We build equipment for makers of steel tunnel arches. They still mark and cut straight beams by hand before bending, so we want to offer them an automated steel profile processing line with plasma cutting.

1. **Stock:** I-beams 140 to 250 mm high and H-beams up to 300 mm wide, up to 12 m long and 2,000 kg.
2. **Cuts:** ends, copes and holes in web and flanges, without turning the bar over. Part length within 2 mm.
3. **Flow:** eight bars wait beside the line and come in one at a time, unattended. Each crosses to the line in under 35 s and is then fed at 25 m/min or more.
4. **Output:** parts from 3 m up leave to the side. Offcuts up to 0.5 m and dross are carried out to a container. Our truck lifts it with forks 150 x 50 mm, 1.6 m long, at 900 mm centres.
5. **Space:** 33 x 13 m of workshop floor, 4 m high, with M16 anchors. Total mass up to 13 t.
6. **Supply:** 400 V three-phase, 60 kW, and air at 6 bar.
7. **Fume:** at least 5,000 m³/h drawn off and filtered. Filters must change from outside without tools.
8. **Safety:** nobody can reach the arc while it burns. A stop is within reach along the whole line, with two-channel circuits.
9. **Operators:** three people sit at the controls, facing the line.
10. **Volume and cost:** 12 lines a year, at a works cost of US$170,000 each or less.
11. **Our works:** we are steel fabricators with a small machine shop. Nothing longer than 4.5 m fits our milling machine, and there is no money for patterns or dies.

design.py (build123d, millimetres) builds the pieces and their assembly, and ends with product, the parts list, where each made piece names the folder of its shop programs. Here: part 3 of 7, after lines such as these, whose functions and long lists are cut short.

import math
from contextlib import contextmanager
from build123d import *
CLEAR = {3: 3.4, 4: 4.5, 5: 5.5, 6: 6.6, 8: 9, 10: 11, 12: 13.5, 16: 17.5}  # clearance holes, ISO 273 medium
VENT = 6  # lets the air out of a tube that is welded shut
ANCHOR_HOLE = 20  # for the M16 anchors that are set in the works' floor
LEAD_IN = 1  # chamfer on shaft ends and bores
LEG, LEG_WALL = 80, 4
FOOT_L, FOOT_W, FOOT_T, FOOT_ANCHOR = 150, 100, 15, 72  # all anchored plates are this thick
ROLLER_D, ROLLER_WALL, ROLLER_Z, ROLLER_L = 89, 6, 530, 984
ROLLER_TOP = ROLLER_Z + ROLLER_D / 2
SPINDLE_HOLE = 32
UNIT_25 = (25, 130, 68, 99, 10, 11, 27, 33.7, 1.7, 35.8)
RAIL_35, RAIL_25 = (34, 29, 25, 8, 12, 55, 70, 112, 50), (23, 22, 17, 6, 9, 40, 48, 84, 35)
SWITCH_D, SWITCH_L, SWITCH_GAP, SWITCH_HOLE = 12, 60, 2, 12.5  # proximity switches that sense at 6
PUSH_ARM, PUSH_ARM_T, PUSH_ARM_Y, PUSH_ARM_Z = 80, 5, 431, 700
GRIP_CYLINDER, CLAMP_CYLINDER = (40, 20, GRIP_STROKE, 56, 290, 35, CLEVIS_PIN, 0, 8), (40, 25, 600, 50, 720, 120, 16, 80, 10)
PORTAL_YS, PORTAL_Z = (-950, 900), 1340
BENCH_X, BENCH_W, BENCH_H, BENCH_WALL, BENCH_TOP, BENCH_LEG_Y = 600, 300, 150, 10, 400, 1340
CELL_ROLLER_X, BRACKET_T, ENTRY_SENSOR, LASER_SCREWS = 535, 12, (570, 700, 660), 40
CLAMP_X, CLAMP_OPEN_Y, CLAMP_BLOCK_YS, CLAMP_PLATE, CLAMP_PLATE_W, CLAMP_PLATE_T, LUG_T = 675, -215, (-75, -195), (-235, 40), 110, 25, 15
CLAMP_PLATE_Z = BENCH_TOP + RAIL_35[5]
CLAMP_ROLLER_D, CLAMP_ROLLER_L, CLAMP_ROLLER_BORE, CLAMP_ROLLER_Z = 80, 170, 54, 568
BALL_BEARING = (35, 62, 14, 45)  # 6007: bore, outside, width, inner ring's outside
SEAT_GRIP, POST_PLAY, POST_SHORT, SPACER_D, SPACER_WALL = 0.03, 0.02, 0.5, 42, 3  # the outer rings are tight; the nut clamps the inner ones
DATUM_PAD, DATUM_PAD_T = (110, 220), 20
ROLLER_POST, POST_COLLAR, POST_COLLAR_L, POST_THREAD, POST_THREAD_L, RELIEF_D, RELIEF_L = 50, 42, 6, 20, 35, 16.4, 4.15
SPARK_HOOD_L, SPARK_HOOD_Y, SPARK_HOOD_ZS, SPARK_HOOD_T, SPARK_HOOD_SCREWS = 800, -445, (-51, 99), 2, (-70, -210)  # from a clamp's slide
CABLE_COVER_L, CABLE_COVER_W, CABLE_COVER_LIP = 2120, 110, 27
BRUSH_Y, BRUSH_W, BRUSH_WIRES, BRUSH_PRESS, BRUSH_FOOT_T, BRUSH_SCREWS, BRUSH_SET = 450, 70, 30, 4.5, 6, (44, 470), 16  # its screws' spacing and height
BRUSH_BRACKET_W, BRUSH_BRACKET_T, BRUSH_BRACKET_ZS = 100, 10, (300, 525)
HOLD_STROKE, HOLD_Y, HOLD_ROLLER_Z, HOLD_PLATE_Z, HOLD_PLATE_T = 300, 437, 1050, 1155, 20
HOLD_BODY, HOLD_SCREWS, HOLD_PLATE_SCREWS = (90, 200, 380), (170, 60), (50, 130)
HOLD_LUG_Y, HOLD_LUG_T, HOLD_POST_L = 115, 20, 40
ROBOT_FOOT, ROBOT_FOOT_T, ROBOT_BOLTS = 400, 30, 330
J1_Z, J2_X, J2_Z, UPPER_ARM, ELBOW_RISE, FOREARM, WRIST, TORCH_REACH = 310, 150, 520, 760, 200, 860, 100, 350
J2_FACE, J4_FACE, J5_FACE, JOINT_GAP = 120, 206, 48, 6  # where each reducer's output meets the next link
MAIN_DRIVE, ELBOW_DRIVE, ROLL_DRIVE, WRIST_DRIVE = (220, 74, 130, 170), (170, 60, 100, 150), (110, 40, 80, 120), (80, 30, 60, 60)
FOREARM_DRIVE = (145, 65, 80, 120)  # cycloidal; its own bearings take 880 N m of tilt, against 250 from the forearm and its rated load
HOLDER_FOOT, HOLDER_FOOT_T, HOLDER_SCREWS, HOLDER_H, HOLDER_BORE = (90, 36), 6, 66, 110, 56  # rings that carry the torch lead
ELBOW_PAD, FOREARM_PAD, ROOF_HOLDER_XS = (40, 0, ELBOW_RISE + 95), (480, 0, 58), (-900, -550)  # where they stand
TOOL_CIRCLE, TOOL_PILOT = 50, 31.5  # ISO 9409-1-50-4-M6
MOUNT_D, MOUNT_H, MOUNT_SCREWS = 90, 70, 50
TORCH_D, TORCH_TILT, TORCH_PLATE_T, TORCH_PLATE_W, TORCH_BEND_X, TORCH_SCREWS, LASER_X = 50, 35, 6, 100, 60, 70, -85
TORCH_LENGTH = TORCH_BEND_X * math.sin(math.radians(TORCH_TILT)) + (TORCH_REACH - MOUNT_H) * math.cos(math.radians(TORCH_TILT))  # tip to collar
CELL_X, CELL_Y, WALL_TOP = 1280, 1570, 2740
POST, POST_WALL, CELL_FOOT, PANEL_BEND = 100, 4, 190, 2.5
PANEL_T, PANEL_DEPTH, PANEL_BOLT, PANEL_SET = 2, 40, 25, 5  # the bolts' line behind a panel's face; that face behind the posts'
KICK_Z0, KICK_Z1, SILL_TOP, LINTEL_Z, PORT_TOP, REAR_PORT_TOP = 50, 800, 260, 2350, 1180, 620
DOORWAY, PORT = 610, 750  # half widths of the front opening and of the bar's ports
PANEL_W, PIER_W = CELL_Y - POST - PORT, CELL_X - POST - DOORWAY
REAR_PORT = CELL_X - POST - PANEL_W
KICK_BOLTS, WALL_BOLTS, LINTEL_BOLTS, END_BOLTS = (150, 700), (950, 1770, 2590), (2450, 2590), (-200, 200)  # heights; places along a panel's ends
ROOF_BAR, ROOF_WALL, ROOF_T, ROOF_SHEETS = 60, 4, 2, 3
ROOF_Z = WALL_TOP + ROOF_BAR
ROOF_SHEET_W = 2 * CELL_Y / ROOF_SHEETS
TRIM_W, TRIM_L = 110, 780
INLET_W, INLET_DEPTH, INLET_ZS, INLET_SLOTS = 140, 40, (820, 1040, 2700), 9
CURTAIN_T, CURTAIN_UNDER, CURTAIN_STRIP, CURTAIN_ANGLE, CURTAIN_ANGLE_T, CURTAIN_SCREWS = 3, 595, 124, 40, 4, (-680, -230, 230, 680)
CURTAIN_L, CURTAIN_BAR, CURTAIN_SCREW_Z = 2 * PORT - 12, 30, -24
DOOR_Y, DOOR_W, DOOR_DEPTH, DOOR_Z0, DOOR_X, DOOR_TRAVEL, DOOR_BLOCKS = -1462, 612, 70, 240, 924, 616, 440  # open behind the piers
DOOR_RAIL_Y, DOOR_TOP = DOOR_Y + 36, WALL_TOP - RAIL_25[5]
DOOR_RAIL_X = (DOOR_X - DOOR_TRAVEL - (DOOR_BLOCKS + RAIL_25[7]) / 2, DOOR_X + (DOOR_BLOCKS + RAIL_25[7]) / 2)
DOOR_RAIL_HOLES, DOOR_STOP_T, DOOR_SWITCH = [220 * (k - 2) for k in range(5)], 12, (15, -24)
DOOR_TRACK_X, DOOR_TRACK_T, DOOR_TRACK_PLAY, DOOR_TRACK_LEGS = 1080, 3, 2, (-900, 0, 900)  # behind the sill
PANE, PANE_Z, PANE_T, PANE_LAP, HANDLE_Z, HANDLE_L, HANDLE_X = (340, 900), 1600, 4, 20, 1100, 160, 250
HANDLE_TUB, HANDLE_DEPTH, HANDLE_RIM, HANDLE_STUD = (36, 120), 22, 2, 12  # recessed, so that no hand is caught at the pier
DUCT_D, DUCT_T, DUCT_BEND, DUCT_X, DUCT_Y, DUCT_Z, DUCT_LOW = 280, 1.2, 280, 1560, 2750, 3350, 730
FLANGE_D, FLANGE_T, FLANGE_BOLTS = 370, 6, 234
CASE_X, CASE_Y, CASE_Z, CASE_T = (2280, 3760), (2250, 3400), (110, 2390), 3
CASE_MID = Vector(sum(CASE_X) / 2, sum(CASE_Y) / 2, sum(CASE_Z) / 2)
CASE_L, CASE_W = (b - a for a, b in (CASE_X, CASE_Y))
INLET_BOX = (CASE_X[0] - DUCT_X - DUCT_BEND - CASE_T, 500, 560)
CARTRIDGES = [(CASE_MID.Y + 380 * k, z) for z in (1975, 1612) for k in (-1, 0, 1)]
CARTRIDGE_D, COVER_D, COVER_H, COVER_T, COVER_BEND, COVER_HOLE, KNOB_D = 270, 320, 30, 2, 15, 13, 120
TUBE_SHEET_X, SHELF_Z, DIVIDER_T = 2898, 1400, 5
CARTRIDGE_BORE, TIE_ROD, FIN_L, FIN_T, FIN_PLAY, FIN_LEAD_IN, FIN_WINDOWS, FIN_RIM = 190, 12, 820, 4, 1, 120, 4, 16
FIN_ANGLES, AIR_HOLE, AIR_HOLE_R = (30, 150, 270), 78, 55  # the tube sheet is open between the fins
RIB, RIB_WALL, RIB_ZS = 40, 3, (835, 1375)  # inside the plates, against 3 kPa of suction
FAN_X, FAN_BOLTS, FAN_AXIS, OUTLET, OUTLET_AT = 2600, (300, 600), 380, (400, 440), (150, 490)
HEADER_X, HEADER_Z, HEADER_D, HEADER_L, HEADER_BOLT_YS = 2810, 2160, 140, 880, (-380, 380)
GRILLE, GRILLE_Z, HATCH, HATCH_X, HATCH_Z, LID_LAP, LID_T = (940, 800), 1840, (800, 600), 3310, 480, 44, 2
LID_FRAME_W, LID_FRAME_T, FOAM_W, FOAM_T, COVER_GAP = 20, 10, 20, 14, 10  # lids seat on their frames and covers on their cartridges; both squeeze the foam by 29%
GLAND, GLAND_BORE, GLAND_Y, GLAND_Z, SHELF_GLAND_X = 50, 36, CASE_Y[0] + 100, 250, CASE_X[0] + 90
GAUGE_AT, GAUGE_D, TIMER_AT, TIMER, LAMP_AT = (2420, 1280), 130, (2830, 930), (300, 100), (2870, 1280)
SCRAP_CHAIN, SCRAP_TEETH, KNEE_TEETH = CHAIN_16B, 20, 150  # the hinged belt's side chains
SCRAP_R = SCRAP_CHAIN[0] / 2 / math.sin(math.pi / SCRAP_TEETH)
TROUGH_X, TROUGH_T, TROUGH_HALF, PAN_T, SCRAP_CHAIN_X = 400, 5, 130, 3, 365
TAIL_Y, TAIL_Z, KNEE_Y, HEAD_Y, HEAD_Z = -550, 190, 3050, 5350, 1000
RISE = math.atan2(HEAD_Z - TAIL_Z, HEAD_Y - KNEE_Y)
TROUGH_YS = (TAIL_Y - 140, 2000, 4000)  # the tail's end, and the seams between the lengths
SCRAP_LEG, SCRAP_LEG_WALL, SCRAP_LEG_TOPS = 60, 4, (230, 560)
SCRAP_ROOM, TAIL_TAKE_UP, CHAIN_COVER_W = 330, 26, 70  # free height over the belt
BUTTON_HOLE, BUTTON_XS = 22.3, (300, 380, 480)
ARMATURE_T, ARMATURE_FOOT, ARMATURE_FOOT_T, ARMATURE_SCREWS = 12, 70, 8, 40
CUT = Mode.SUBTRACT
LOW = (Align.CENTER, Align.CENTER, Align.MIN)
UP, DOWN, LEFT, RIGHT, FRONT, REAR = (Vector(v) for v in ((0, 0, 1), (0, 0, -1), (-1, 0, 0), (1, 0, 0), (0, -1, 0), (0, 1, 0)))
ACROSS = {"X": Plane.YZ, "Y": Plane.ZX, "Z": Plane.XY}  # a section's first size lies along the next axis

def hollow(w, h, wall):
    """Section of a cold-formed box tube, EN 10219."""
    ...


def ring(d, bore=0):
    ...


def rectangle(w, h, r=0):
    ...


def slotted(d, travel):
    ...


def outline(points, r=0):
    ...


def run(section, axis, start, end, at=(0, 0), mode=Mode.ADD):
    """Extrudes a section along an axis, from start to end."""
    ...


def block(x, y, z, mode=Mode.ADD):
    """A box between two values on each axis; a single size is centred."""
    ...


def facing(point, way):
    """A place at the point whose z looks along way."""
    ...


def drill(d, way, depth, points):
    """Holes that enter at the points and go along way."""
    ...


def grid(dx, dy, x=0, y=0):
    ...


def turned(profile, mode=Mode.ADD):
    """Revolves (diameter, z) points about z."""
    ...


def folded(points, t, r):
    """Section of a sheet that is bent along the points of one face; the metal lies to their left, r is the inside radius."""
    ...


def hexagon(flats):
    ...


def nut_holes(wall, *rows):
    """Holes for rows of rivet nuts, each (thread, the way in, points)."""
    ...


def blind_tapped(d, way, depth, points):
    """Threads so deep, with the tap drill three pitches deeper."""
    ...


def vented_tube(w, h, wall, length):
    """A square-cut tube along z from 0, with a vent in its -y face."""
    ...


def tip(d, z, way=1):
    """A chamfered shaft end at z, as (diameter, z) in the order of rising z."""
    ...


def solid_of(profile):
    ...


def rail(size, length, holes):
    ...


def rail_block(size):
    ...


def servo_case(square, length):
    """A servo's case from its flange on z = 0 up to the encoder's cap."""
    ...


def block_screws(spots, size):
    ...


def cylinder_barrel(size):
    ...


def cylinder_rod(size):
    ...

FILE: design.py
def make_roller_bracket():
    height = ROLLER_Z - BENCH_TOP
    with BuildPart() as bracket:
        block(UNIT_25[1] + 6, (0, BRACKET_T), (0, height + UNIT_25[2] / 2))
        drill(UNIT_25[4], REAR, BRACKET_T, [(s * UNIT_25[3] / 2, 0, height) for s in (-1, 1)])
    return bracket.part


def make_sensor_bracket():
    """Holds the laser that finds the bar's leading end"""
    with BuildPart() as bracket:
        block(80, (0, BRACKET_T), (0, ENTRY_SENSOR[2] - BENCH_TOP + 45))
        drill(CLEAR[6], REAR, BRACKET_T, [(0, 0, ENTRY_SENSOR[2] - BENCH_TOP + s * LASER_SCREWS / 2) for s in (-1, 1)])
    return bracket.part


def brush_screws(x):
    return [(x, s * BRUSH_SCREWS[0] / 2, BRUSH_SCREWS[1]) for s in (-1, 1)]


def make_brush_bracket():
    """Welded to a bench's outer side; the brush sits on its face x = 0"""
    with BuildPart() as bracket:
        block((-BRUSH_BRACKET_T, 0), BRUSH_BRACKET_W, BRUSH_BRACKET_ZS)
        drill(8, LEFT, BRUSH_BRACKET_T, brush_screws(0))
    return bracket.part


BRUSH_TOP = ROLLER_TOP + BRUSH_PRESS
BRUSH_STUD = Vector(46, 0, BRUSH_TOP - BRUSH_WIRES - 15)


def make_contact_brush():
    """The bar's underside bends its wires aside, and the cutting current leaves by its stud; it is set up in its slots as it wears"""
    holder = BRUSH_TOP - BRUSH_WIRES
    with BuildPart() as brush:
        block((0, BRUSH_FOOT_T), BRUSH_W, (BRUSH_SCREWS[1] - 30, holder))
        block((0, 24), BRUSH_W, (holder - 30, holder))
        block((4, 20), BRUSH_W - 4, (holder, BRUSH_TOP))
        run(ring(10), "X", 24, BRUSH_STUD.X, (0, BRUSH_STUD.Z))
        for _, y, z in brush_screws(0):
            run(Rot(0, 0, 90) * slotted(CLEAR[8], BRUSH_SET), "X", 0, BRUSH_FOOT_T, (y, z - BRUSH_SET / 4), CUT)
    return brush.part


def make_cable_cover():
    """On the base's front spar, over the cables that cross the cell's floor"""
    with BuildPart() as cover:
        run(folded([(0, 0), (-CABLE_COVER_W, 0), (-CABLE_COVER_W, -CABLE_COVER_LIP)], PAN_T, PAN_T), "X", -CABLE_COVER_L / 2, CABLE_COVER_L / 2)
    return cover.part


def post_profile(foot):
    """A clamp roller's post as (diameter, z): the roller begins at z = 0, the post's welded foot lies that far below."""
    journal, end = BALL_BEARING[0] - POST_PLAY, CLAMP_ROLLER_L - POST_SHORT
    return [(ROLLER_POST, -foot), *tip(ROLLER_POST, -POST_COLLAR_L), (POST_COLLAR, -POST_COLLAR_L), (POST_COLLAR, 0), (journal, 0),
            *tip(journal, end), (RELIEF_D, end), (RELIEF_D, end + RELIEF_L), (POST_THREAD, end + RELIEF_L),
            *tip(POST_THREAD, CLAMP_ROLLER_L + POST_THREAD_L)]


DATUM_POST = post_profile(CLAMP_ROLLER_Z - BENCH_TOP - DATUM_PAD_T)
CLAMP_POST = post_profile(CLAMP_ROLLER_Z - CLAMP_PLATE_Z - CLAMP_PLATE_T)
HOLD_DOWN_POST = post_profile(HOLD_POST_L)


def make_datum_pad():
    with BuildPart() as pad:
        run(rectangle(*DATUM_PAD, 10), "Z", 0, DATUM_PAD_T)
    return pad.part


def make_datum_post():
    with BuildPart() as post:
        solid_of(DATUM_POST)
    return post.part


def make_clamp_post():
    with BuildPart() as post:
        solid_of(CLAMP_POST)
    return post.part


def make_hold_down_post():
    with BuildPart() as post:
        solid_of(HOLD_DOWN_POST)
    return post.part


CLAMP_ROLLER = tip(CLAMP_ROLLER_D, 0, -1) + tip(CLAMP_ROLLER_D, CLAMP_ROLLER_L)
SEAT_D = BALL_BEARING[1] - SEAT_GRIP  # N7
BEARING_SEAT = [(SEAT_D + 2 * LEAD_IN, 0), (SEAT_D, LEAD_IN), (SEAT_D, BALL_BEARING[2]), (CLAMP_ROLLER_BORE, BALL_BEARING[2])]


def make_clamp_roller():
    with BuildPart() as roller:
        turned(CLAMP_ROLLER + [(d, CLAMP_ROLLER_L - z) for d, z in BEARING_SEAT] + BEARING_SEAT[::-1])
    return roller.part


def make_bearing_spacer():
    with BuildPart() as spacer:
        run(ring(SPACER_D, SPACER_D - 2 * SPACER_WALL), "Z", BALL_BEARING[2], CLAMP_ROLLER_L - BALL_BEARING[2])
    return spacer.part


def make_ball_bearing_inner_ring():
    with BuildPart() as inner:
        run(ring(BALL_BEARING[3], BALL_BEARING[0]), "Z", 0, BALL_BEARING[2])
    return inner.part


def make_ball_bearing_outer_ring():
    with BuildPart() as outer:
        run(ring(BALL_BEARING[1], BALL_BEARING[3] + 0.1), "Z", 0, BALL_BEARING[2])
    return outer.part


CLAMP_SCREWS = block_screws([(0, y) for y in CLAMP_BLOCK_YS], RAIL_35)


def make_clamp_slide():
    with BuildPart() as slide:
        block(CLAMP_PLATE_W, CLAMP_PLATE, (0, CLAMP_PLATE_T))
        drill(CLEAR[8], UP, CLAMP_PLATE_T, [(x, y, 0) for x, y in CLAMP_SCREWS])
        for way in (LEFT, RIGHT):
            blind_tapped(6, way, 12, [(-way.X * CLAMP_PLATE_W / 2, y, CLAMP_PLATE_T / 2) for y in SPARK_HOOD_SCREWS])
    return slide.part


def make_spark_hood():
    """Travels with a side clamp: while that is shut, it hides rail and piston rod from the arc. It fits either side"""
    (low, top), x = SPARK_HOOD_ZS, CLAMP_PLATE_W / 2
    with BuildPart() as hood:
        run(folded([(top, x - 5), (top, -x), (low, -x)], SPARK_HOOD_T, PANEL_BEND), "Y", -SPARK_HOOD_L / 2, SPARK_HOOD_L / 2)
        drill(CLEAR[6], LEFT, SPARK_HOOD_T, [(-x, s * (y - SPARK_HOOD_Y), CLAMP_PLATE_T / 2) for y in SPARK_HOOD_SCREWS for s in (-1, 1)])
    return hood.part


def make_clamp_lug():
    height = BENCH_TOP + CLAMP_CYLINDER[5] - CLAMP_PLATE_Z
    with BuildPart() as lug:
        run(outline([(0, -45), (height + 28, -25), (height + 28, 25), (0, 45)], 3), "Y", -LUG_T, 0)
        drill(CLEAR[16], FRONT, LUG_T, [(0, 0, height)])
    return lug.part


def make_clamp_cylinder():
    return cylinder_barrel(CLAMP_CYLINDER)


def make_clamp_cylinder_rod():
    return cylinder_rod(CLAMP_CYLINDER)


def make_hold_down_cylinder():
    """A cylinder with two guide rods; z = 0 is the face of its tool plate when that is up."""
    w, length, h = HOLD_BODY
    with BuildPart() as body:
        run(rectangle(w, length, 6), "Z", 25, 25 + h)
        run(ring(32), "Z", 55, 55 + HOLD_STROKE + 30, mode=CUT)
        run(ring(20.1), "Z", 25, 55, mode=CUT)
        drill(25.1, UP, h, [(0, s * 55, 25) for s in (-1, 1)])
        drill(CLEAR[10], RIGHT, w, [(-w / 2, y, z) for y, z in grid(*HOLD_SCREWS, 0, PORTAL_Z - HOLD_PLATE_Z)])
    return body.part


def make_hold_down_rod():
    with BuildPart() as rod:
        run(rectangle(80, 190, 6), "Z", 0, 20)
        run(ring(20), "Z", 20, 55 + HOLD_STROKE)
        run(ring(31.9), "Z", 55 + HOLD_STROKE, 55 + HOLD_STROKE + 30)
        for s in (-1, 1):
            run(ring(25), "Z", 20, HOLD_STROKE + 160, (0, s * 55))
        drill(8, UP, 20, [(x, y, 0) for x, y in grid(*HOLD_PLATE_SCREWS)])
    return rod.part


def make_hold_down_plate():
    with BuildPart() as plate:
        block(80, (-90, HOLD_LUG_Y + HOLD_LUG_T), (-HOLD_PLATE_T, 0))
        drill(CLEAR[8], DOWN, HOLD_PLATE_T, [(x, y, 0) for x, y in grid(*HOLD_PLATE_SCREWS)])
    return plate.part


def make_hold_down_lug():
    with BuildPart() as lug:
        block(80, (0, HOLD_LUG_T), (-35, HOLD_PLATE_Z - HOLD_PLATE_T - HOLD_ROLLER_Z))
    return lug.part


# ================================================================ six-axis robot, bought complete
# x is forward; each link is drawn about its own joint, hollow, with pockets for its reducer and motor
def drive_pocket(size, at):
    """Room for a reducer and its motor; at: the output's face, looking at the driven link."""
    d, length, square, motor = size
    with Locations(at * Pos(0, 0, -JOINT_GAP - length)):
        Cylinder(d / 2, length + JOINT_GAP, align=LOW, mode=CUT)
        Cylinder(0.6 * square, motor + 2, rotation=(180, 0, 0), align=LOW, mode=CUT)


def lofted(axis, rows, wall=0, mode=Mode.ADD):
    """A smooth body through rows (along the axis, centre u, centre v, width, height), less wall all round."""
    sections = [ACROSS[axis].offset(s) * Pos(u, v) * rectangle(w - 2 * wall, h - 2 * wall, 0.42 * (min(w, h) - 2 * wall)) for s, u, v, w, h in rows]
    loft([section.face() for section in sections], mode=mode)


def barrel(d, y0, y1, x=0, z=0, edge=16):
    """A joint's drum along y, rounded at its y0 end."""
    with BuildPart() as drum:
        run(ring(d), "Y", min(y0, y1), max(y0, y1), (z, x))
        fillet(drum.edges().filter_by(GeomType.CIRCLE).sort_by_distance((x, y0, z))[0], edge)
    return drum.part


J1_AT, J2_AT = Pos(0, 0, J1_Z), facing((J2_X, J2_FACE, J2_Z), REAR)
J3_AT, J4_AT, J5_AT = facing((0, J2_FACE, 0), REAR), facing((J4_FACE, 0, ELBOW_RISE), RIGHT), facing((FOREARM, J5_FACE, 0), FRONT)
J6_AT = facing((WRIST, 0, 0), RIGHT)
# where the harness enters a link, which way, and how deep the motor lies
MOTOR_PORTS = {"J2": ((J2_X - 140, -60, J2_Z), RIGHT, 75), "J3": ((-110, -60, 0), RIGHT, 60), "J4": ((-150, 0, ELBOW_RISE), RIGHT, 165),
               "J5": ((FOREARM, 140, 68), DOWN, 28), "J6": ((-20, 0, 0), RIGHT, 24)}


def motor_port(name):
    mouth, way, depth = MOTOR_PORTS[name]
    drill(14, way, depth + 20, [Vector(mouth) - way * 20])


def holder_screws(x=0, y=0):
    return [(x + s * HOLDER_SCREWS / 2, y) for s in (-1, 1)]


def holder_pad(spot):
    x, y, z = spot
    run(rectangle(*HOLDER_FOOT, 6), "Z", z - 25, z, (x, y))
    drill(6, DOWN, 12, [(u, v, z) for u, v in holder_screws(x, y)])


def make_lead_holder():
    """The leads slide through its ring, along x."""
    with BuildPart() as holder:
        run(rectangle(*HOLDER_FOOT, 6), "Z", 0, HOLDER_FOOT_T)
        run(ring(20), "Z", 0, HOLDER_H - HOLDER_BORE / 2 - 2)
        run(ring(HOLDER_BORE + 16, HOLDER_BORE), "X", -12, 12, (0, HOLDER_H))
        drill(CLEAR[6], UP, HOLDER_FOOT_T, [(x, y, 0) for x, y in holder_screws()])
    return holder.part


def make_robot_base():
    top = J1_Z - JOINT_GAP
    with BuildPart() as base:
        run(rectangle(ROBOT_FOOT, ROBOT_FOOT, 30), "Z", 0, ROBOT_FOOT_T)
        turned([(0, ROBOT_FOOT_T), (330, ROBOT_FOOT_T), (290, 110), (270, top - 50), (290, top - 30), (290, top), (0, top)])
        block((-200, -100), 180, (ROBOT_FOOT_T, 170))  # connector box
        turned([(0, 0), (300, 0), (266, 110), (248, top - 100), (0, top - 100)], CUT)
        block((-192, -100), 164, (ROBOT_FOOT_T + 8, 162), CUT)
        drive_pocket(MAIN_DRIVE, J1_AT)
        drill(32, RIGHT, 8, [(-200, 0, 100)])  # the controller's cable comes in
        drill(28, DOWN, 8, [(-165, -50, 170)])  # the harness leaves
        drill(CLEAR[16], UP, ROBOT_FOOT_T, [(x, y, 0) for x, y in grid(ROBOT_BOLTS, ROBOT_BOLTS)])
    return base.part


def make_robot_turret():
    neck = [(J1_Z + 30, 0, -10, 250, 230), (J1_Z + 100, 55, -15, 250, 220), (J2_Z, J2_X - 10, -18, 230, 220)]
    with BuildPart() as turret:
        run(ring(290), "Z", J1_Z, J1_Z + 35)
        lofted("Z", neck)
        add(barrel(280, -150, J2_FACE - JOINT_GAP, J2_X, J2_Z, 30))
        lofted("Z", neck[:2], 14, CUT)
        run(ring(250), "Y", -138, 20, (J2_Z, J2_X), CUT)
        drive_pocket(MAIN_DRIVE, J2_AT)
        motor_port("J2")
    return turret.part


def make_robot_upper_arm():
    mid = J2_FACE + 55
    rows = [(60, 0, mid, 220, 96), (250, -15, mid, 170, 96), (520, -15, mid - 4, 140, 88), (UPPER_ARM - 45, 0, mid - 6, 170, 84)]
    with BuildPart() as arm:
        lofted("Z", rows)
        add(barrel(270, J2_FACE + 112, J2_FACE, edge=24))
        add(barrel(210, J2_FACE + 100, J2_FACE, z=UPPER_ARM, edge=20))
        lofted("Z", rows, 8, CUT)
        run(ring(240), "Y", J2_FACE + 16, J2_FACE + 100, mode=CUT)
        run(ring(184), "Y", J2_FACE + 14, J2_FACE + 88, (UPPER_ARM, 0), CUT)
    return arm.part


def make_robot_elbow():
    neck = [(30, 0, -8, 180, 200), (110, 10, -4, 200, 160), (ELBOW_RISE, 30, 0, 270, 140)]
    drum = [(-150, 0), (-150, 60), (-110, 85), (J4_FACE - JOINT_GAP, 85), (J4_FACE - JOINT_GAP, 0)]
    with BuildPart() as elbow:
        add(barrel(220, -125, J2_FACE - JOINT_GAP, edge=24))
        lofted("Z", neck)
        revolve(Plane.XZ * Pos(0, ELBOW_RISE) * outline(drum), Axis((0, 0, ELBOW_RISE), RIGHT))
        holder_pad(ELBOW_PAD)
        lofted("Z", neck, 9, CUT)
        run(ring(198), "Y", -113, 30, mode=CUT)
        run(ring(150), "X", -105, 125, (0, ELBOW_RISE), CUT)
        drive_pocket(ELBOW_DRIVE, J3_AT)
        drive_pocket(FOREARM_DRIVE, J4_AT)
        motor_port("J3")
        motor_port("J4")
    return elbow.part


def make_robot_forearm():
    cheek = J5_FACE + JOINT_GAP
    rows = [(J4_FACE + 30, 0, 0, 112, 112), (450, 0, 0, 98, 98), (640, 14, 0, 92, 88), (760, cheek + 34, 0, 64, 84), (FOREARM - 20, cheek + 42, 0, 64, 84)]
    with BuildPart() as forearm:
        run(ring(150), "X", J4_FACE, J4_FACE + 34)
        lofted("X", rows)
        add(barrel(136, cheek + 170, cheek, FOREARM, edge=24))
        holder_pad(FOREARM_PAD)
        lofted("X", rows[:4], 6, CUT)
        drive_pocket(ROLL_DRIVE, J5_AT)
        motor_port("J5")
    return forearm.part


def make_robot_wrist():
    with BuildPart() as wrist:
        run(ring(92), "X", -20, WRIST - JOINT_GAP)
        fillet(wrist.edges().filter_by(GeomType.CIRCLE).sort_by(Axis.X)[0], 14)
        run(ring(86), "Y", 0, J5_FACE)
        drive_pocket(WRIST_DRIVE, J6_AT)
        motor_port("J6")
    return wrist.part


def reducer_case(size):
    d, length = size[:2]
    with BuildPart() as case:
        run(ring(d, 0.16 * d + 0.2), "Z", -JOINT_GAP - length, -JOINT_GAP)
        run(ring(0.78 * d + 0.2), "Z", -0.7 * length - 0.1, 0, mode=CUT)
    return case.part


def reducer_output(size):
    d, length = size[:2]
    with BuildPart() as output:
        run(ring(0.78 * d), "Z", -0.7 * length, 0)
        run(ring(0.16 * d + 0.2), "Z", -length, -0.4 * length, mode=CUT)
    return output.part


def joint_servo(size):
    d, length, square, motor = size
    with BuildPart() as servo:
        add(Pos(0, 0, -JOINT_GAP - length) * Rot(180, 0, 0) * servo_case(square, motor))
        drill(0.16 * d + 0.2, DOWN, 0.9 * motor, [(0, 0, -JOINT_GAP - length)])
        drill(0.6 * square + 1, DOWN, 0.5 * motor + 1, [(0, 0, -JOINT_GAP - length - 0.1 * motor + 0.5)])
    return servo.part


def joint_rotor(size):
    d, length, square, motor = size
    face = -JOINT_GAP - length
    with BuildPart() as rotor:
        run(ring(0.16 * d), "Z", face - 0.88 * motor, -0.45 * length)
        run(ring(0.6 * square), "Z", face - 0.6 * motor, face - 0.1 * motor)
    return rotor.part


def make_main_reducer():
    return reducer_case(MAIN_DRIVE)


def make_main_reducer_output():
    return reducer_output(MAIN_DRIVE)


def make_main_servo():
    return joint_servo(MAIN_DRIVE)


def make_main_servo_rotor():
    return joint_rotor(MAIN_DRIVE)


def make_elbow_reducer():
    return reducer_case(ELBOW_DRIVE)


def make_elbow_reducer_output():
    return reducer_output(ELBOW_DRIVE)


def make_elbow_servo():
    return joint_servo(ELBOW_DRIVE)


def make_elbow_servo_rotor():
    return joint_rotor(ELBOW_DRIVE)


def make_forearm_reducer():
    return reducer_case(FOREARM_DRIVE)

def make_forearm_reducer_output():
    return reducer_output(FOREARM_DRIVE)


def make_forearm_servo():
    return joint_servo(FOREARM_DRIVE)


def make_forearm_servo_rotor():
    return joint_rotor(FOREARM_DRIVE)


def make_roll_reducer():
    return reducer_case(ROLL_DRIVE)


def make_roll_reducer_output():
    return reducer_output(ROLL_DRIVE)


def make_roll_servo():
    return joint_servo(ROLL_DRIVE)


def make_roll_servo_rotor():
    return joint_rotor(ROLL_DRIVE)


def make_wrist_reducer():
    return reducer_case(WRIST_DRIVE)


def make_wrist_servo():
    return joint_servo(WRIST_DRIVE)


def make_wrist_servo_rotor():
    return joint_rotor(WRIST_DRIVE)


TOOL_SCREWS = grid(TOOL_CIRCLE / math.sqrt(2), TOOL_CIRCLE / math.sqrt(2))


def make_tool_flange():
    """ISO 9409-1-50-4-M6."""
    with BuildPart() as flange:
        add(reducer_output(WRIST_DRIVE))
        drill(TOOL_PILOT, DOWN, 6, [(0, 0, 0)])
        drill(6, DOWN, 12, [(x, y, 0) for x, y in TOOL_SCREWS])
        drill(6, DOWN, 8, [(TOOL_CIRCLE / 2, 0, 0)])  # dowel
    return flange.part


MOUNT_HOLES = [(MOUNT_SCREWS / 2, 0), (0, MOUNT_SCREWS / 2), (-MOUNT_SCREWS / 2, 0), (0, -MOUNT_SCREWS / 2)]


def make_breakaway_mount():
    with BuildPart() as mount:
        solid_of([(TOOL_PILOT - 0.05, -5), (TOOL_PILOT - 0.05, 0), (MOUNT_D, 0), (MOUNT_D, 44), (MOUNT_D - 16, 50), (MOUNT_D - 16, MOUNT_H)])
        run(ring(5.98), "Z", -6, 0, (TOOL_CIRCLE / 2, 0))  # its dowel
        drill(CLEAR[6], UP, MOUNT_H, [(x, y, 0) for x, y in TOOL_SCREWS])
        drill(11, UP, MOUNT_H, [(x, y, 10) for x, y in TOOL_SCREWS])
        drill(6, DOWN, 14, [(x, y, MOUNT_H) for x, y in MOUNT_HOLES])
    return mount.part


TORCH_WAY = Vector(0, 0, 1).rotate(Axis.Y, -TORCH_TILT)
TORCH_AT = Pos(Vector(0, 0, TORCH_REACH) - TORCH_WAY * TORCH_LENGTH) * Rot(0, -TORCH_TILT, 0)  # its collar, on the bracket


def make_torch_bracket():
    """In the tool flange's frame; the torch's tip lies on the flange's axis."""
    end = (TORCH_AT * Pos(TORCH_D / 2 + 22, 0, 0)).position
    with BuildPart() as bracket:
        section = folded([(LASER_X - 35, MOUNT_H), (TORCH_BEND_X, MOUNT_H), (end.X, end.Z)], TORCH_PLATE_T, 2 * TORCH_PLATE_T)
        extrude(Plane.XZ * section, TORCH_PLATE_W / 2, both=True)
        drill(CLEAR[6], UP, TORCH_PLATE_T, [(x, y, MOUNT_H) for x, y in MOUNT_HOLES + [(LASER_X, s * LASER_SCREWS / 2) for s in (-1, 1)]])
        drill(TORCH_D + 0.5, TORCH_WAY, TORCH_PLATE_T, [TORCH_AT.position])
        drill(CLEAR[6], TORCH_WAY, TORCH_PLATE_T, [(TORCH_AT * Pos(0, s * TORCH_SCREWS / 2)).position for s in (-1, 1)])
    return bracket.part


def make_torch():
    with BuildPart() as torch:
        solid_of([(34, -70), (34, -50), (TORCH_D, -40), (TORCH_D, TORCH_LENGTH - 70)])
        run(rectangle(TORCH_D + 6, TORCH_SCREWS + 18, 12), "Z", -14, 0)
        drill(6, DOWN, 14, [(0, s * TORCH_SCREWS / 2, 0) for s in (-1, 1)])
    return torch.part


def make_torch_nozzle():
    """Electrode, nozzle and shield cap."""
    with BuildPart() as nozzle:
        solid_of([(TORCH_D - 4, TORCH_LENGTH - 70), (TORCH_D - 4, TORCH_LENGTH - 34), (10, TORCH_LENGTH)])
        drill(2, DOWN, 20, [(0, 0, TORCH_LENGTH)])
    return nozzle.part


def make_measuring_laser():
    with BuildPart() as laser:
        run(rectangle(50, 70, 6), "Z", 0, 90)
        drill(6, UP, 14, [(0, s * LASER_SCREWS / 2, 0) for s in (-1, 1)])
        drill(18, DOWN, 3, [(0, s * 18, 90) for s in (-1, 1)])  # its windows
    return laser.part


# ================================================================ the cell's enclosure
def pan(w, h, depth, t=PANEL_T, sides=(LEFT, RIGHT, FRONT, REAR)):
    """A tray of sheet: its face on z = 0, w wide about x = 0 and h long from y = 0, with flanges up on those sides."""
    bend, middle = PANEL_BEND + t, Vector(0, h / 2)
    half = lambda way: w / 2 if way.X else h / 2
    inset = lambda way, by: half(way) - (by if way in sides else 0)
    block((-inset(LEFT, bend + t), inset(RIGHT, bend + t)), (h / 2 - inset(FRONT, bend + t), h / 2 + inset(REAR, bend + t)), (0, t))
    for way in sides:
        along = way.cross(UP)
        start, end = -inset(-along, bend + t), inset(along, bend + t)
        section = folded([(half(way) - bend - 2 * t, 0), (half(way), 0), (half(way), depth)], t, PANEL_BEND)
        extrude(Plane(middle + along * start, way, along) * section, end - start, dir=along)


def panel(w, z0, z1, heights, window=None):
    """A wall panel that stands from z0 to z1, bolted through its flanges at those heights and along its ends."""
    with BuildPart() as part:
        pan(w, z1 - z0, PANEL_DEPTH)
        for way in (LEFT, RIGHT):
            drill(CLEAR[8] + 1, -way, PANEL_T, [(way.X * w / 2, z - z0, PANEL_BOLT) for z in heights if z0 < z < z1])
        for way, y in ((REAR, 0), (FRONT, z1 - z0)):
            drill(CLEAR[8] + 1, way, PANEL_T, [(x, y, PANEL_BOLT) for x in END_BOLTS])
        if window:
            run(rectangle(window[0], window[2] - window[1], 10), "Z", 0, PANEL_T, (0, (window[1] + window[2]) / 2 - z0), CUT)
    return part.part


def make_wall_panel():
    return panel(PANEL_W, KICK_Z1, WALL_TOP, WALL_BOLTS)


def make_inlet_wall_panel():
    return panel(PANEL_W, KICK_Z1, WALL_TOP, WALL_BOLTS, (INLET_W - 30, INLET_ZS[1] + 20, INLET_ZS[2] - 20))


def make_kick_panel():
    return panel(PANEL_W, KICK_Z0, KICK_Z1, KICK_BOLTS)


def make_pier_panel():
    return panel(PIER_W, KICK_Z1, WALL_TOP, WALL_BOLTS + LINTEL_BOLTS[:1])


def make_pier_kick_panel():
    return panel(PIER_W, KICK_Z0, KICK_Z1, KICK_BOLTS)


def make_lintel_panel():
    return panel(2 * DOORWAY, LINTEL_Z, WALL_TOP, LINTEL_BOLTS)


def make_sill_panel():
    return panel(2 * DOORWAY, KICK_Z0, SILL_TOP, KICK_BOLTS)


def make_port_panel():
    return panel(PORT, PORT_TOP, WALL_TOP, WALL_BOLTS)


def make_rear_panel():
    return panel(2 * REAR_PORT, REAR_PORT_TOP, WALL_TOP, KICK_BOLTS + WALL_BOLTS)


def make_air_inlet():
    h = INLET_ZS[2] - INLET_ZS[1]
    with BuildPart() as inlet:
        pan(INLET_W, h, INLET_DEPTH)
        with BuildSketch():
            with Locations((0, h / 2)):
                with GridLocations(0, h / (INLET_SLOTS + 0.5), 1, INLET_SLOTS):
                    RectangleRounded(INLET_W - 40, 60, 10)
        extrude(amount=PANEL_T, mode=CUT)
    return inlet.part


def make_inlet_foot():
    with BuildPart() as foot:
        pan(INLET_W, INLET_ZS[1] - INLET_ZS[0], INLET_DEPTH)
    return foot.part


POST_LINE = PANEL_SET + PANEL_BOLT - POST / 2
POST_NUTS = [(8, LEFT, [(POST / 2, POST_LINE, z) for z in KICK_BOLTS + WALL_BOLTS]), (8, FRONT, [(POST_LINE, POST / 2, z) for z in KICK_BOLTS + WALL_BOLTS])]


def make_corner_post():
    """Drawn for the corner at -x, -y: the panels meet its faces toward +x and +y."""
    with BuildPart() as post:
        run(hollow(POST, POST, POST_WALL), "Z", FOOT_T, WALL_TOP)
        nut_holes(POST_WALL, *POST_NUTS)
    return post.part


def make_front_post():
    return make_corner_post()


def make_post_foot():
    with BuildPart() as foot:
        run(rectangle(CELL_FOOT, CELL_FOOT, 8), "Z", 0, FOOT_T, ((CELL_FOOT - POST) / 2,) * 2)
        drill(ANCHOR_HOLE, UP, FOOT_T, [(POST, POST, 0)])
    return foot.part


def end_bolts(middles):
    return [mid + x for mid in middles for x in END_BOLTS]


SIDE_MIDS = [-PORT - PANEL_W / 2, -PORT / 2, PORT / 2, PORT + PANEL_W / 2]
FRONT_MIDS, REAR_MIDS = ([-half - w / 2, 0, half + w / 2] for half, w in ((DOORWAY, PIER_W), (REAR_PORT, PANEL_W)))


ROOF_SPAN = 2 * (CELL_X - ROOF_BAR)
DOOR_RAIL_MID = sum(DOOR_RAIL_X) / 2
ROOF_NUTS = {name: (d, UP, [(x, 0, 0) for x in xs]) for name, d, xs in (
    ("Roof side bar", 8, end_bolts(SIDE_MIDS)), ("Roof front bar", 8, end_bolts(FRONT_MIDS)), ("Roof rear bar", 8, end_bolts(REAR_MIDS)),
    ("Door header", RAIL_25[3], [s * (DOOR_RAIL_MID + x) for s in (-1, 1) for x in DOOR_RAIL_HOLES]),
    ("Rear joist", 6, [x for mid in ROOF_HOLDER_XS for x, _ in holder_screws(mid)]))}


def roof_bar(length, name=None):
    with BuildPart() as bar:
        run(hollow(ROOF_BAR, ROOF_BAR, ROOF_WALL), "X", -length / 2, length / 2, (0, ROOF_BAR / 2))
        nut_holes(ROOF_WALL, ROOF_NUTS[name]) if name else drill(VENT, UP, ROOF_WALL, [(0, 0, 0)])
    return bar.part


def make_roof_side_bar():
    return roof_bar(2 * CELL_Y, "Roof side bar")


def make_roof_front_bar():
    return roof_bar(ROOF_SPAN, "Roof front bar")


def make_roof_rear_bar():
    return roof_bar(ROOF_SPAN, "Roof rear bar")


def make_roof_joist():
    return roof_bar(ROOF_SPAN)


def make_rear_joist():
    return roof_bar(ROOF_SPAN, "Rear joist")


def make_door_header():
    return roof_bar(ROOF_SPAN, "Door header")


def make_roof_sheet():
    with BuildPart() as sheet:
        block(2 * CELL_X, ROOF_SHEET_W, (0, ROOF_T))
    return sheet.part


def make_roof_middle_sheet():
    with BuildPart() as sheet:
        block(2 * CELL_X, ROOF_SHEET_W, (0, ROOF_T))
        Hole(DUCT_D / 2 - 4)
        drill(CLEAR[8], UP, ROOF_T, [(x, y, 0) for x, y in grid(FLANGE_BOLTS, FLANGE_BOLTS)])
    return sheet.part


def roof_trim(side):
    """Caps a front corner of the roof."""
    with BuildPart() as trim:
        pan(TRIM_W, TRIM_L, ROOF_BAR + 2 * ROOF_T, sides=(side, FRONT))
    return trim.part


def make_left_roof_trim():
    return roof_trim(RIGHT)


def make_right_roof_trim():
    return roof_trim(LEFT)


def make_curtain_angle():
    """Hangs under the port's panels; x along the wall, y inward from its upright face, z = 0 its top."""
    size, t = CURTAIN_ANGLE, CURTAIN_ANGLE_T
    with BuildPart() as angle:
        run(outline([(0, 0), (size, 0), (size, -t), (t, -t), (t, -size), (0, -size)]), "X", -CURTAIN_L / 2, CURTAIN_L / 2)
        drill(CLEAR[8], DOWN, t, [(x, PANEL_BOLT, 0) for x in end_bolts(SIDE_MIDS[1:3])])
        drill(CLEAR[6], REAR, t, [(x, 0, CURTAIN_SCREW_Z) for x in CURTAIN_SCREWS])
    return angle.part


def strip_curtain(short=()):
    """short: the strips that end above the push arm, counted from the middle."""
    drop = PORT_TOP - CURTAIN_UNDER
    with BuildPart() as curtain:
        block(CURTAIN_L, (-CURTAIN_T, 0), (-drop, 0))
        with Locations((0, 0, -drop)):
            with GridLocations(CURTAIN_STRIP, 0, round(CURTAIN_L / CURTAIN_STRIP) - 1, 1):
                Box(4, 2 * CURTAIN_T, drop - 70, align=LOW, mode=CUT)
        for k in short:
            block((k * CURTAIN_STRIP, (k + 1) * CURTAIN_STRIP), (-CURTAIN_T, 0), (-drop, PUSH_ARM_Z + PUSH_ARM + 15 - PORT_TOP), mode=CUT)
        drill(CLEAR[6], FRONT, CURTAIN_T, [(x, 0, CURTAIN_SCREW_Z) for x in CURTAIN_SCREWS])
    return curtain.part


def make_entry_curtain():
    return strip_curtain(short=(3, 4))


def make_exit_curtain():
    return strip_curtain()


def make_curtain_bar():
    with BuildPart() as bar:
        block(CURTAIN_L, (-CURTAIN_ANGLE_T, 0), (CURTAIN_SCREW_Z - CURTAIN_BAR / 2, CURTAIN_SCREW_Z + CURTAIN_BAR / 2))
        drill(CLEAR[6], FRONT, CURTAIN_ANGLE_T, [(x, 0, CURTAIN_SCREW_Z) for x in CURTAIN_SCREWS])
    return bar.part


DOOR_SCREWS = block_screws([(s * DOOR_BLOCKS / 2, DOOR_RAIL_Y - DOOR_Y) for s in (-1, 1)], RAIL_25) + [(s * ARMATURE_SCREWS / 2, DOOR_RAIL_Y - DOOR_Y) for s in (-1, 1)]


def make_door_leaf():
    """Both leaves are alike: each has a handle at either edge."""
    with BuildPart() as leaf:
        pan(DOOR_W, DOOR_TOP - DOOR_Z0, DOOR_DEPTH)
        run(rectangle(*PANE, 30), "Z", 0, PANEL_T, (0, PANE_Z - DOOR_Z0), CUT)
        drill(CLEAR[6], FRONT, PANEL_T, [(x, DOOR_TOP - DOOR_Z0, z) for x, z in DOOR_SCREWS])
        for s in (-1, 1):
            run(rectangle(*(side + 1 for side in HANDLE_TUB), 6), "Z", 0, PANEL_T, (s * HANDLE_X, HANDLE_Z - DOOR_Z0), CUT)
        drill(CLEAR[6], UP, PANEL_T, [(x, y, 0) for x, y in grid(2 * HANDLE_X, HANDLE_L, 0, HANDLE_Z - DOOR_Z0)])
    return leaf.part


def make_door_pane():
    with BuildPart() as pane:
        run(rectangle(PANE[0] + 2 * PANE_LAP, PANE[1] + 2 * PANE_LAP, 30), "Z", 0, PANE_T)
    return pane.part


def make_door_handle():
    """Its rim lies on z = 0."""
    with BuildPart() as handle:
        run(rectangle(HANDLE_TUB[0] + 14, HANDLE_L + 30, 8), "Z", -HANDLE_RIM, 0)
        run(rectangle(*HANDLE_TUB, 6), "Z", 0, HANDLE_DEPTH)
        run(rectangle(*(side - 2 * HANDLE_RIM for side in HANDLE_TUB), 4), "Z", -HANDLE_RIM, HANDLE_DEPTH - HANDLE_RIM, mode=CUT)
        for s in (-1, 1):
            run(ring(6), "Z", 0, HANDLE_STUD, (0, s * HANDLE_L / 2))
    return handle.part


def make_door_rail():
    return rail(RAIL_25, DOOR_RAIL_X[1] - DOOR_RAIL_X[0], DOOR_RAIL_HOLES)


def make_door_block():
    return rail_block(RAIL_25)


def make_door_track():
    """Takes the doors' lower edges, so that a push doesn't pry their rails"""
    half, low = DOOR_DEPTH / 2 + DOOR_TRACK_PLAY + DOOR_TRACK_T, SCRAP_LEG_TOPS[0]
    with BuildPart() as track:
        run(folded([(-half, SILL_TOP), (-half, low), (half, low), (half, SILL_TOP)], DOOR_TRACK_T, DOOR_TRACK_T), "X", -DOOR_TRACK_X, DOOR_TRACK_X)
    return track.part


def make_door_stop():
    """The inner ones hold the door switches"""
    with BuildPart() as stop:
        block((0, DOOR_STOP_T), 60, (-40, 0))
        drill(SWITCH_D, RIGHT, DOOR_STOP_T, [(0, *DOOR_SWITCH)])
    return stop.part


# ================================================================ fume extraction
def duct(length):
    """Rolled from sheet, with a welded seam."""
    with BuildPart() as tube:
        run(ring(DUCT_D, DUCT_D - 2 * DUCT_T), "Z", 0, length)
    return tube.part


RISER_Z = ROOF_Z + ROOF_T + FLANGE_T


def make_riser_duct():
    return duct(DUCT_Z - DUCT_BEND - RISER_Z)


def make_roof_duct():
    return duct(DUCT_X - 2 * DUCT_BEND)


def make_side_duct():
    return duct(DUCT_Y - 2 * DUCT_BEND)


def make_drop_duct():
    return duct(DUCT_Z - DUCT_LOW - 2 * DUCT_BEND)


def make_duct_elbow():
    """Comes in along z at the origin, and leaves along x."""
    with BuildPart() as elbow:
        revolve(ring(DUCT_D, DUCT_D - 2 * DUCT_T), Axis((DUCT_BEND, 0, 0), REAR), 90)
    return elbow.part


def make_duct_flange():
    """Bedded in mastic"""
    with BuildPart() as flange:
        run(ring(FLANGE_D, DUCT_D - 8), "Z", 0, FLANGE_T)
        drill(CLEAR[8], UP, FLANGE_T, [(x, y, 0) for x, y in grid(FLANGE_BOLTS, FLANGE_BOLTS)])
    return flange.part


# The casing's plates are drawn in the casing's directions, from its middle line on the floor.
CASE_INSIDE = (CASE_Z[0] + CASE_T, CASE_Z[1] - CASE_T)


def lid_screws(size, z):
    """Round an opening, four to a side."""
    w, h = (side + 2 * LID_LAP - LID_FRAME_W for side in size)
    return [(w * (i / 3 - 0.5), z + h * (j / 3 - 0.5)) for i in range(4) for j in range(4) if {i, j} & {0, 3}]


def make_collector_lid():
    """Top and bottom."""
    with BuildPart() as plate:
        block(CASE_L, CASE_W, (0, CASE_T))
    return plate.part


def make_collector_front():
    with BuildPart() as plate:
        block(CASE_L - 2 * CASE_T, (0, CASE_T), CASE_INSIDE)
    return plate.part


def make_collector_rear():
    with BuildPart() as plate:
        block(CASE_L - 2 * CASE_T, (-CASE_T, 0), CASE_INSIDE)
        run(rectangle(HATCH[1], HATCH[0], 20), "Y", -CASE_T, 0, (HATCH_Z, HATCH_X - CASE_MID.X), CUT)
    return plate.part


def make_collector_inlet_side():
    with BuildPart() as plate:
        block((0, CASE_T), CASE_W, CASE_INSIDE)
        run(rectangle(INLET_BOX[1] - 40, INLET_BOX[2] - 40, 20), "X", 0, CASE_T, (DUCT_Y - CASE_MID.Y, DUCT_LOW), CUT)
        run(rectangle(*GRILLE, 20), "X", 0, CASE_T, (0, GRILLE_Z), CUT)
        drill(GLAND + 0.2, RIGHT, CASE_T, [(0, GLAND_Y - CASE_MID.Y, GLAND_Z)])
    return plate.part


def dial_screws(at, spacing):
    return [(at[0] + s * spacing / 2, at[1]) for s in (-1, 1)]


GAUGE_SCREWS, TIMER_SCREWS = dial_screws(GAUGE_AT, GAUGE_D - 40), dial_screws(TIMER_AT, TIMER[0] - 40)


def make_collector_service_side():
    spots = lambda points: [(0, y - CASE_MID.Y, z) for y, z in points]
    with BuildPart() as plate:
        block((-CASE_T, 0), CASE_W, CASE_INSIDE)
        drill(CARTRIDGE_D + 10, LEFT, CASE_T, spots(CARTRIDGES))
        drill(CLEAR[5], LEFT, CASE_T, spots(GAUGE_SCREWS + TIMER_SCREWS))
        drill(BUTTON_HOLE, LEFT, CASE_T, spots([LAMP_AT, GAUGE_AT, TIMER_AT]))
    return plate.part


def make_tube_sheet():
    """Each cartridge's tie rod and fins are welded to three spokes across its opening"""
    with BuildPart() as plate:
        block((-DIVIDER_T, 0), CASE_W - 2 * CASE_T, (SHELF_Z, CASE_INSIDE[1]))
        for y, z in CARTRIDGES:
            drill(AIR_HOLE, LEFT, DIVIDER_T, [Vector(0, y - CASE_MID.Y, z) + FRONT.rotate(Axis.X, turn) * AIR_HOLE_R for turn in FIN_ANGLES])
        drill(TIE_ROD + 0.2, LEFT, DIVIDER_T, [(0, y - CASE_MID.Y, z) for y, z in CARTRIDGES])
        drill(CLEAR[10], LEFT, DIVIDER_T, [(0, y, HEADER_Z) for y in HEADER_BOLT_YS])
    return plate.part


FAN_NUTS = 10, DOWN, [(x, y, 0) for x, y in grid(*FAN_BOLTS)]


def make_fan_shelf():
    with BuildPart() as plate:
        block((CASE_X[0] + CASE_T - FAN_X, TUBE_SHEET_X - FAN_X), CASE_W - 2 * CASE_T, (-DIVIDER_T, 0))
        nut_holes(DIVIDER_T, FAN_NUTS)
        drill(GLAND + 0.2, DOWN, DIVIDER_T, [(SHELF_GLAND_X - FAN_X, GLAND_Y - CASE_MID.Y, 0)])
    return plate.part


def make_collector_long_rib():
    return vented_tube(RIB, RIB, RIB_WALL, CASE_L - 2 * CASE_T)


def make_collector_short_rib():
    return vented_tube(RIB, RIB, RIB_WALL, CASE_W - 2 * CASE_T - 2 * RIB)


def make_fan_grille():
    """Its slots lie within the fan's outlet"""
    with BuildPart() as plate:
        run(rectangle(GRILLE[0] + 2 * LID_LAP, GRILLE[1] + 2 * LID_LAP, 10), "X", -CASE_T, 0)
        with BuildSketch(Plane.YZ):
            with Locations((OUTLET_AT[0], SHELF_Z + OUTLET_AT[1] - GRILLE_Z)):
                with GridLocations(OUTLET[0] / 3, 15, 3, OUTLET[1] // 15):
                    SlotOverall(OUTLET[0] / 3 - 10, 10)
        extrude(amount=-CASE_T, mode=CUT)
        drill(CLEAR[6] + 1, LEFT, CASE_T, [(0, y, z) for y, z in lid_screws(GRILLE, 0)])
    return plate.part


def make_dust_hatch():
    with BuildPart() as plate:
        run(rectangle(HATCH[1] + 2 * LID_LAP, HATCH[0] + 2 * LID_LAP, 10), "Y", 0, CASE_T)
        drill(CLEAR[6] + 1, REAR, CASE_T, [(x, 0, z) for x, z in lid_screws(HATCH, 0)])
    return plate.part


def gasket(size):
    """Foam tape round an opening, at its free thickness."""
    with BuildPart() as tape:
        run(rectangle(*(side + 4 + 2 * FOAM_W for side in size), 20 + FOAM_W), "Z", 0, FOAM_T)
        run(rectangle(*(side + 4 for side in size), 20), "Z", 0, FOAM_T, mode=CUT)
    return tape.part


def lid_frame(size):
    """Welded on outside the foam; its tapped holes don't pierce the casing"""
    with BuildPart() as seat:
        run(rectangle(*(side + 2 * LID_LAP for side in size), 10), "Z", 0, LID_FRAME_T)
        run(rectangle(*(side + 2 * (LID_LAP - LID_FRAME_W) for side in size), 30), "Z", 0, LID_FRAME_T, mode=CUT)
        drill(6, UP, LID_FRAME_T, [(x, y, 0) for x, y in lid_screws(size, 0)])
    return seat.part


def make_grille_frame():
    return lid_frame(GRILLE)


def make_hatch_frame():
    return lid_frame(HATCH)


def make_grille_gasket():
    return gasket(GRILLE)


def make_outlet_gasket():
    return gasket(OUTLET)


def make_hatch_gasket():
    return gasket(HATCH)


def make_cover_gasket():
    with BuildPart() as foam:
        run(ring(COVER_D + FOAM_W, COVER_D - FOAM_W), "Z", 0, FOAM_T)
    return foam.part


def make_cable_gland():
    """Its seal, with a hole for each lead, isn't drawn"""
    with BuildPart() as gland:
        run(ring(GLAND), "Z", -15, 20)
        run(hexagon(60), "Z", 0, 11.5)
        turned([(0, 20), (60, 20), (60, 38), (46, 48), (0, 48)])
        Hole(GLAND_BORE / 2)
    return gland.part


def make_gland_nut():
    with BuildPart() as nut:
        run(hexagon(60), "Z", 0, 10)
        Hole(GLAND / 2)
    return nut.part


HEADER_FACE = TUBE_SHEET_X - DIVIDER_T - HEADER_X


def make_pulse_header():
    """An air tank with a diaphragm valve and a blowpipe for each column of cartridges; it is screwed to the tube sheet"""
    with BuildPart() as header:
        run(ring(HEADER_D), "Y", -HEADER_L / 2, HEADER_L / 2)
        for y, z in CARTRIDGES[3:]:
            run(ring(70), "X", -HEADER_D / 2 - 40, 0, (y - CASE_MID.Y, 0))
            run(ring(27), "Z", z - 60 - HEADER_Z, 0, (0, y - CASE_MID.Y))
        for y in HEADER_BOLT_YS:
            run(ring(30), "X", 0, HEADER_FACE, (y, 0))
        drill(10, LEFT, 20, [(HEADER_FACE, y, 0) for y in HEADER_BOLT_YS])
    return header.part


def make_collector_leg():
    return vented_tube(LEG, LEG, LEG_WALL, CASE_Z[0] - FOOT_T)


def make_inlet_box_half():
    length, w, h = INLET_BOX
    with BuildPart() as half:
        run(folded([(w / 2, CASE_T - h / 2), (w / 2, h / 2), (-w / 2, h / 2)], CASE_T, CASE_T), "X", FLANGE_T - length, 0)
    return half.part


def make_inlet_box_end():
    with BuildPart() as end:
        run(rectangle(*INLET_BOX[1:], 5), "X", -CASE_T, 0)
        drill(DUCT_D - 8, LEFT, CASE_T, [(0, 0, 0)])
        drill(CLEAR[8], LEFT, CASE_T, [(0, y, z) for y, z in grid(FLANGE_BOLTS, FLANGE_BOLTS)])
    return end.part


CARTRIDGE_L, TIE_ROD_L = CASE_X[1] + COVER_GAP + COVER_H - COVER_T - TUBE_SHEET_X, 925


def make_filter_cartridge():
    with BuildPart() as cartridge:
        run(ring(CARTRIDGE_D, CARTRIDGE_BORE), "Z", 0, CARTRIDGE_L)
        run(ring(CARTRIDGE_D, COVER_HOLE), "Z", CARTRIDGE_L - 3, CARTRIDGE_L)
    return cartridge.part


def make_tie_rod():
    with BuildPart() as rod:
        run(ring(TIE_ROD), "Z", -TIE_ROD_L, 0)
    return rod.part


def make_yoke_fin():
    """Three on each tie rod, which is the x axis, lead a cartridge onto its opening and carry it"""
    low, top, pitch = TIE_ROD / 2, CARTRIDGE_BORE / 2 - FIN_PLAY, (FIN_L - FIN_LEAD_IN) / FIN_WINDOWS
    with BuildPart() as fin:
        with BuildSketch():
            add(outline([(0, low), (FIN_L, low), (FIN_L, low + FIN_RIM), (FIN_L - FIN_LEAD_IN, top), (0, top)]))
            with Locations(*(((k + 0.5) * pitch, (low + top) / 2) for k in range(FIN_WINDOWS))):
                SlotOverall(pitch - 2 * FIN_RIM, top - low - 2 * FIN_RIM, mode=CUT)
        extrude(amount=FIN_T / 2, both=True)
    return fin.part


def make_cartridge_cover():
    """A spun dish; its outer face is z = 0."""
    with BuildPart() as cover:
        revolve(Plane.XZ * folded([(COVER_HOLE / 2, 0), (COVER_D / 2, 0), (COVER_D / 2, COVER_H)], COVER_T, COVER_BEND), Axis.Z)
    return cover.part


def make_cover_knob():
    with BuildPart() as knob:
        run(ring(40), "Z", 0, 20)
        with BuildSketch(Plane.XY.offset(20)):
            Circle(KNOB_D / 2)
            with PolarLocations(KNOB_D / 2 + 8, 7):
                Circle(18, mode=CUT)
        extrude(amount=22)
        drill(12, UP, 38, [(0, 0, 0)])
    return knob.part


def make_extraction_fan():
    """Blows through the grille at -x; it stands on z = 0"""
    axis, mouth = FAN_AXIS, CASE_X[0] - FAN_X
    with BuildPart() as fan:
        run(rectangle(FAN_BOLTS[0] + 50, FAN_BOLTS[1] + 50, 10), "Z", 0, 10)
        block(240, (-260, 240), (10, 60))
        block(200, (-260, -20), (60, axis))
        run(ring(260), "Y", -380, 30, (axis, 0))
        run(ring(560), "Y", 20, 280, (axis, 0))
        block((mouth, 0), (20, 280), (axis - 60, axis + 280))
        run(rectangle(OUTLET[0] + 6, OUTLET[1] + 6), "X", mouth, mouth + 38, OUTLET_AT)
        run(rectangle(OUTLET[0] + 50, OUTLET[1] + 50), "X", mouth, mouth + 3, OUTLET_AT)
        run(rectangle(*OUTLET), "X", mouth, mouth + 35, OUTLET_AT, CUT)
        run(ring(554), "Y", 23, 277, (axis, 0), CUT)
        block((mouth, 0), (23, 277), (axis - 57, axis + 277), CUT)
        run(ring(320), "Y", 270, 280, (axis, 0), CUT)
        run(ring(440), "Y", 20, 200, (axis, 0))  # impeller
        run(ring(300), "Y", 40, 200, (axis, 0), CUT)
        drill(CLEAR[10], UP, 10, [(x, y, 0) for x, y in grid(*FAN_BOLTS)])
    return fan.part


def make_dust_bin():
    with BuildPart() as tub:
        run(rectangle(760, 1000, 30), "Z", 0, 260)
        run(rectangle(757, 997, 28.5), "Z", 1.5, 260, mode=CUT)
    return tub.part


def make_pressure_gauge():
    with BuildPart() as gauge:
        run(ring(GAUGE_D), "Z", 0, 36)
        fillet(gauge.edges().sort_by(Axis.Z)[-1], 5)
        drill(GAUGE_D - 22, DOWN, 3, [(0, 0, 36)])
        drill(5, UP, 12, [(y - GAUGE_AT[0], 0, 0) for y, _ in GAUGE_SCREWS])
    return gauge.part


def make_pulse_timer():
    with BuildPart() as timer:
        run(rectangle(*TIMER, 8), "Z", 0, 30)
        run(rectangle(110, 50, 3), "Z", 28, 30, (-60, 0), CUT)
        drill(5, UP, 12, [(y - TIMER_AT[0], 0, 0) for y, _ in TIMER_SCREWS])
    return timer.part


def panel_device(head):
    """A 22 mm panel device: its collar on z = 0, its head as (diameter, z) above, its contacts below."""
    with BuildPart() as device:
        solid_of([(20, -40), (20, -14), (22, -14), (22, 0), (29.5, 0), (29.5, 10), *head])
    return device.part


def make_signal_lamp():
    return panel_device([(24, 10), (24, 16), (16, 20)])


def make_start_button():
    return panel_device([(22, 10), (22, 14)])


def make_mode_switch():
    return panel_device([(18, 10), (18, 26)])


MUSHROOM = [(18, 10), (18, 20), (40, 20), (40, 30), (26, 39)]


def make_emergency_stop():
    return panel_device(MUSHROOM)


def make_panel_nut():
    with BuildPart() as nut:
        run(hexagon(27), "Z", 0, 6)
        Hole(11)
    return nut.part


# ================================================================ scrap conveyor and hopper
def trough_line(y, off=0):
    """The point (y, z) on the line that runs off above the conveyor's middle."""
    knee = KNEE_Y - off * math.tan(RISE / 2)
    return y, TAIL_Z + off + max(0, y - knee) * math.tan(RISE)


def knee(off):
    return trough_line(KNEE_Y - off * math.tan(RISE / 2), off)


def knee_wheel(teeth, off):
    """The curve that a run follows through the knee, as a wheel of so many teeth."""
    r = abs(SCRAP_CHAIN[0] / 2 / math.sin(math.pi / teeth))
    return knee(off)[0] - r * math.tan(RISE / 2), TAIL_Z + off + r, teeth


SCRAP_WHEELS = [(HEAD_Y, HEAD_Z, SCRAP_TEETH), knee_wheel(KNEE_TEETH, -SCRAP_R), (TAIL_Y, TAIL_Z, SCRAP_TEETH), knee_wheel(-KNEE_TEETH, SCRAP_R)]
SLOPE_WAY, SLOPE_UP = Vector(0, math.cos(RISE), math.sin(RISE)), Vector(0, -math.sin(RISE), math.cos(RISE))


def shaft_holes(y, z, slot=0):
    """For a shaft and the bolts of its upright flange unit; slot: how far the unit slides to take up the belt."""
    for d, rise in ((SPINDLE_HOLE, 0), (CLEAR[UNIT_25[4]], -UNIT_25[3] / 2), (CLEAR[UNIT_25[4]], UNIT_25[3] / 2)):
        run(slotted(d, slot), "X", 0, TROUGH_T, (y, z + rise), CUT)


def make_trough_tail_side():
    with BuildPart() as side:
        block((0, TROUGH_T), TROUGH_YS[:2], (TAIL_Z - TROUGH_HALF, TAIL_Z + TROUGH_HALF))
        shaft_holes(TAIL_Y, TAIL_Z, TAIL_TAKE_UP)
    return side.part


def make_trough_knee_side():
    y0, y1 = TROUGH_YS[1:]
    with BuildPart() as side:
        run(outline([p for off, way in ((-TROUGH_HALF, 1), (TROUGH_HALF, -1)) for p in (trough_line(y0, off), knee(off), trough_line(y1, off))[::way]]), "X", 0, TROUGH_T)
    return side.part
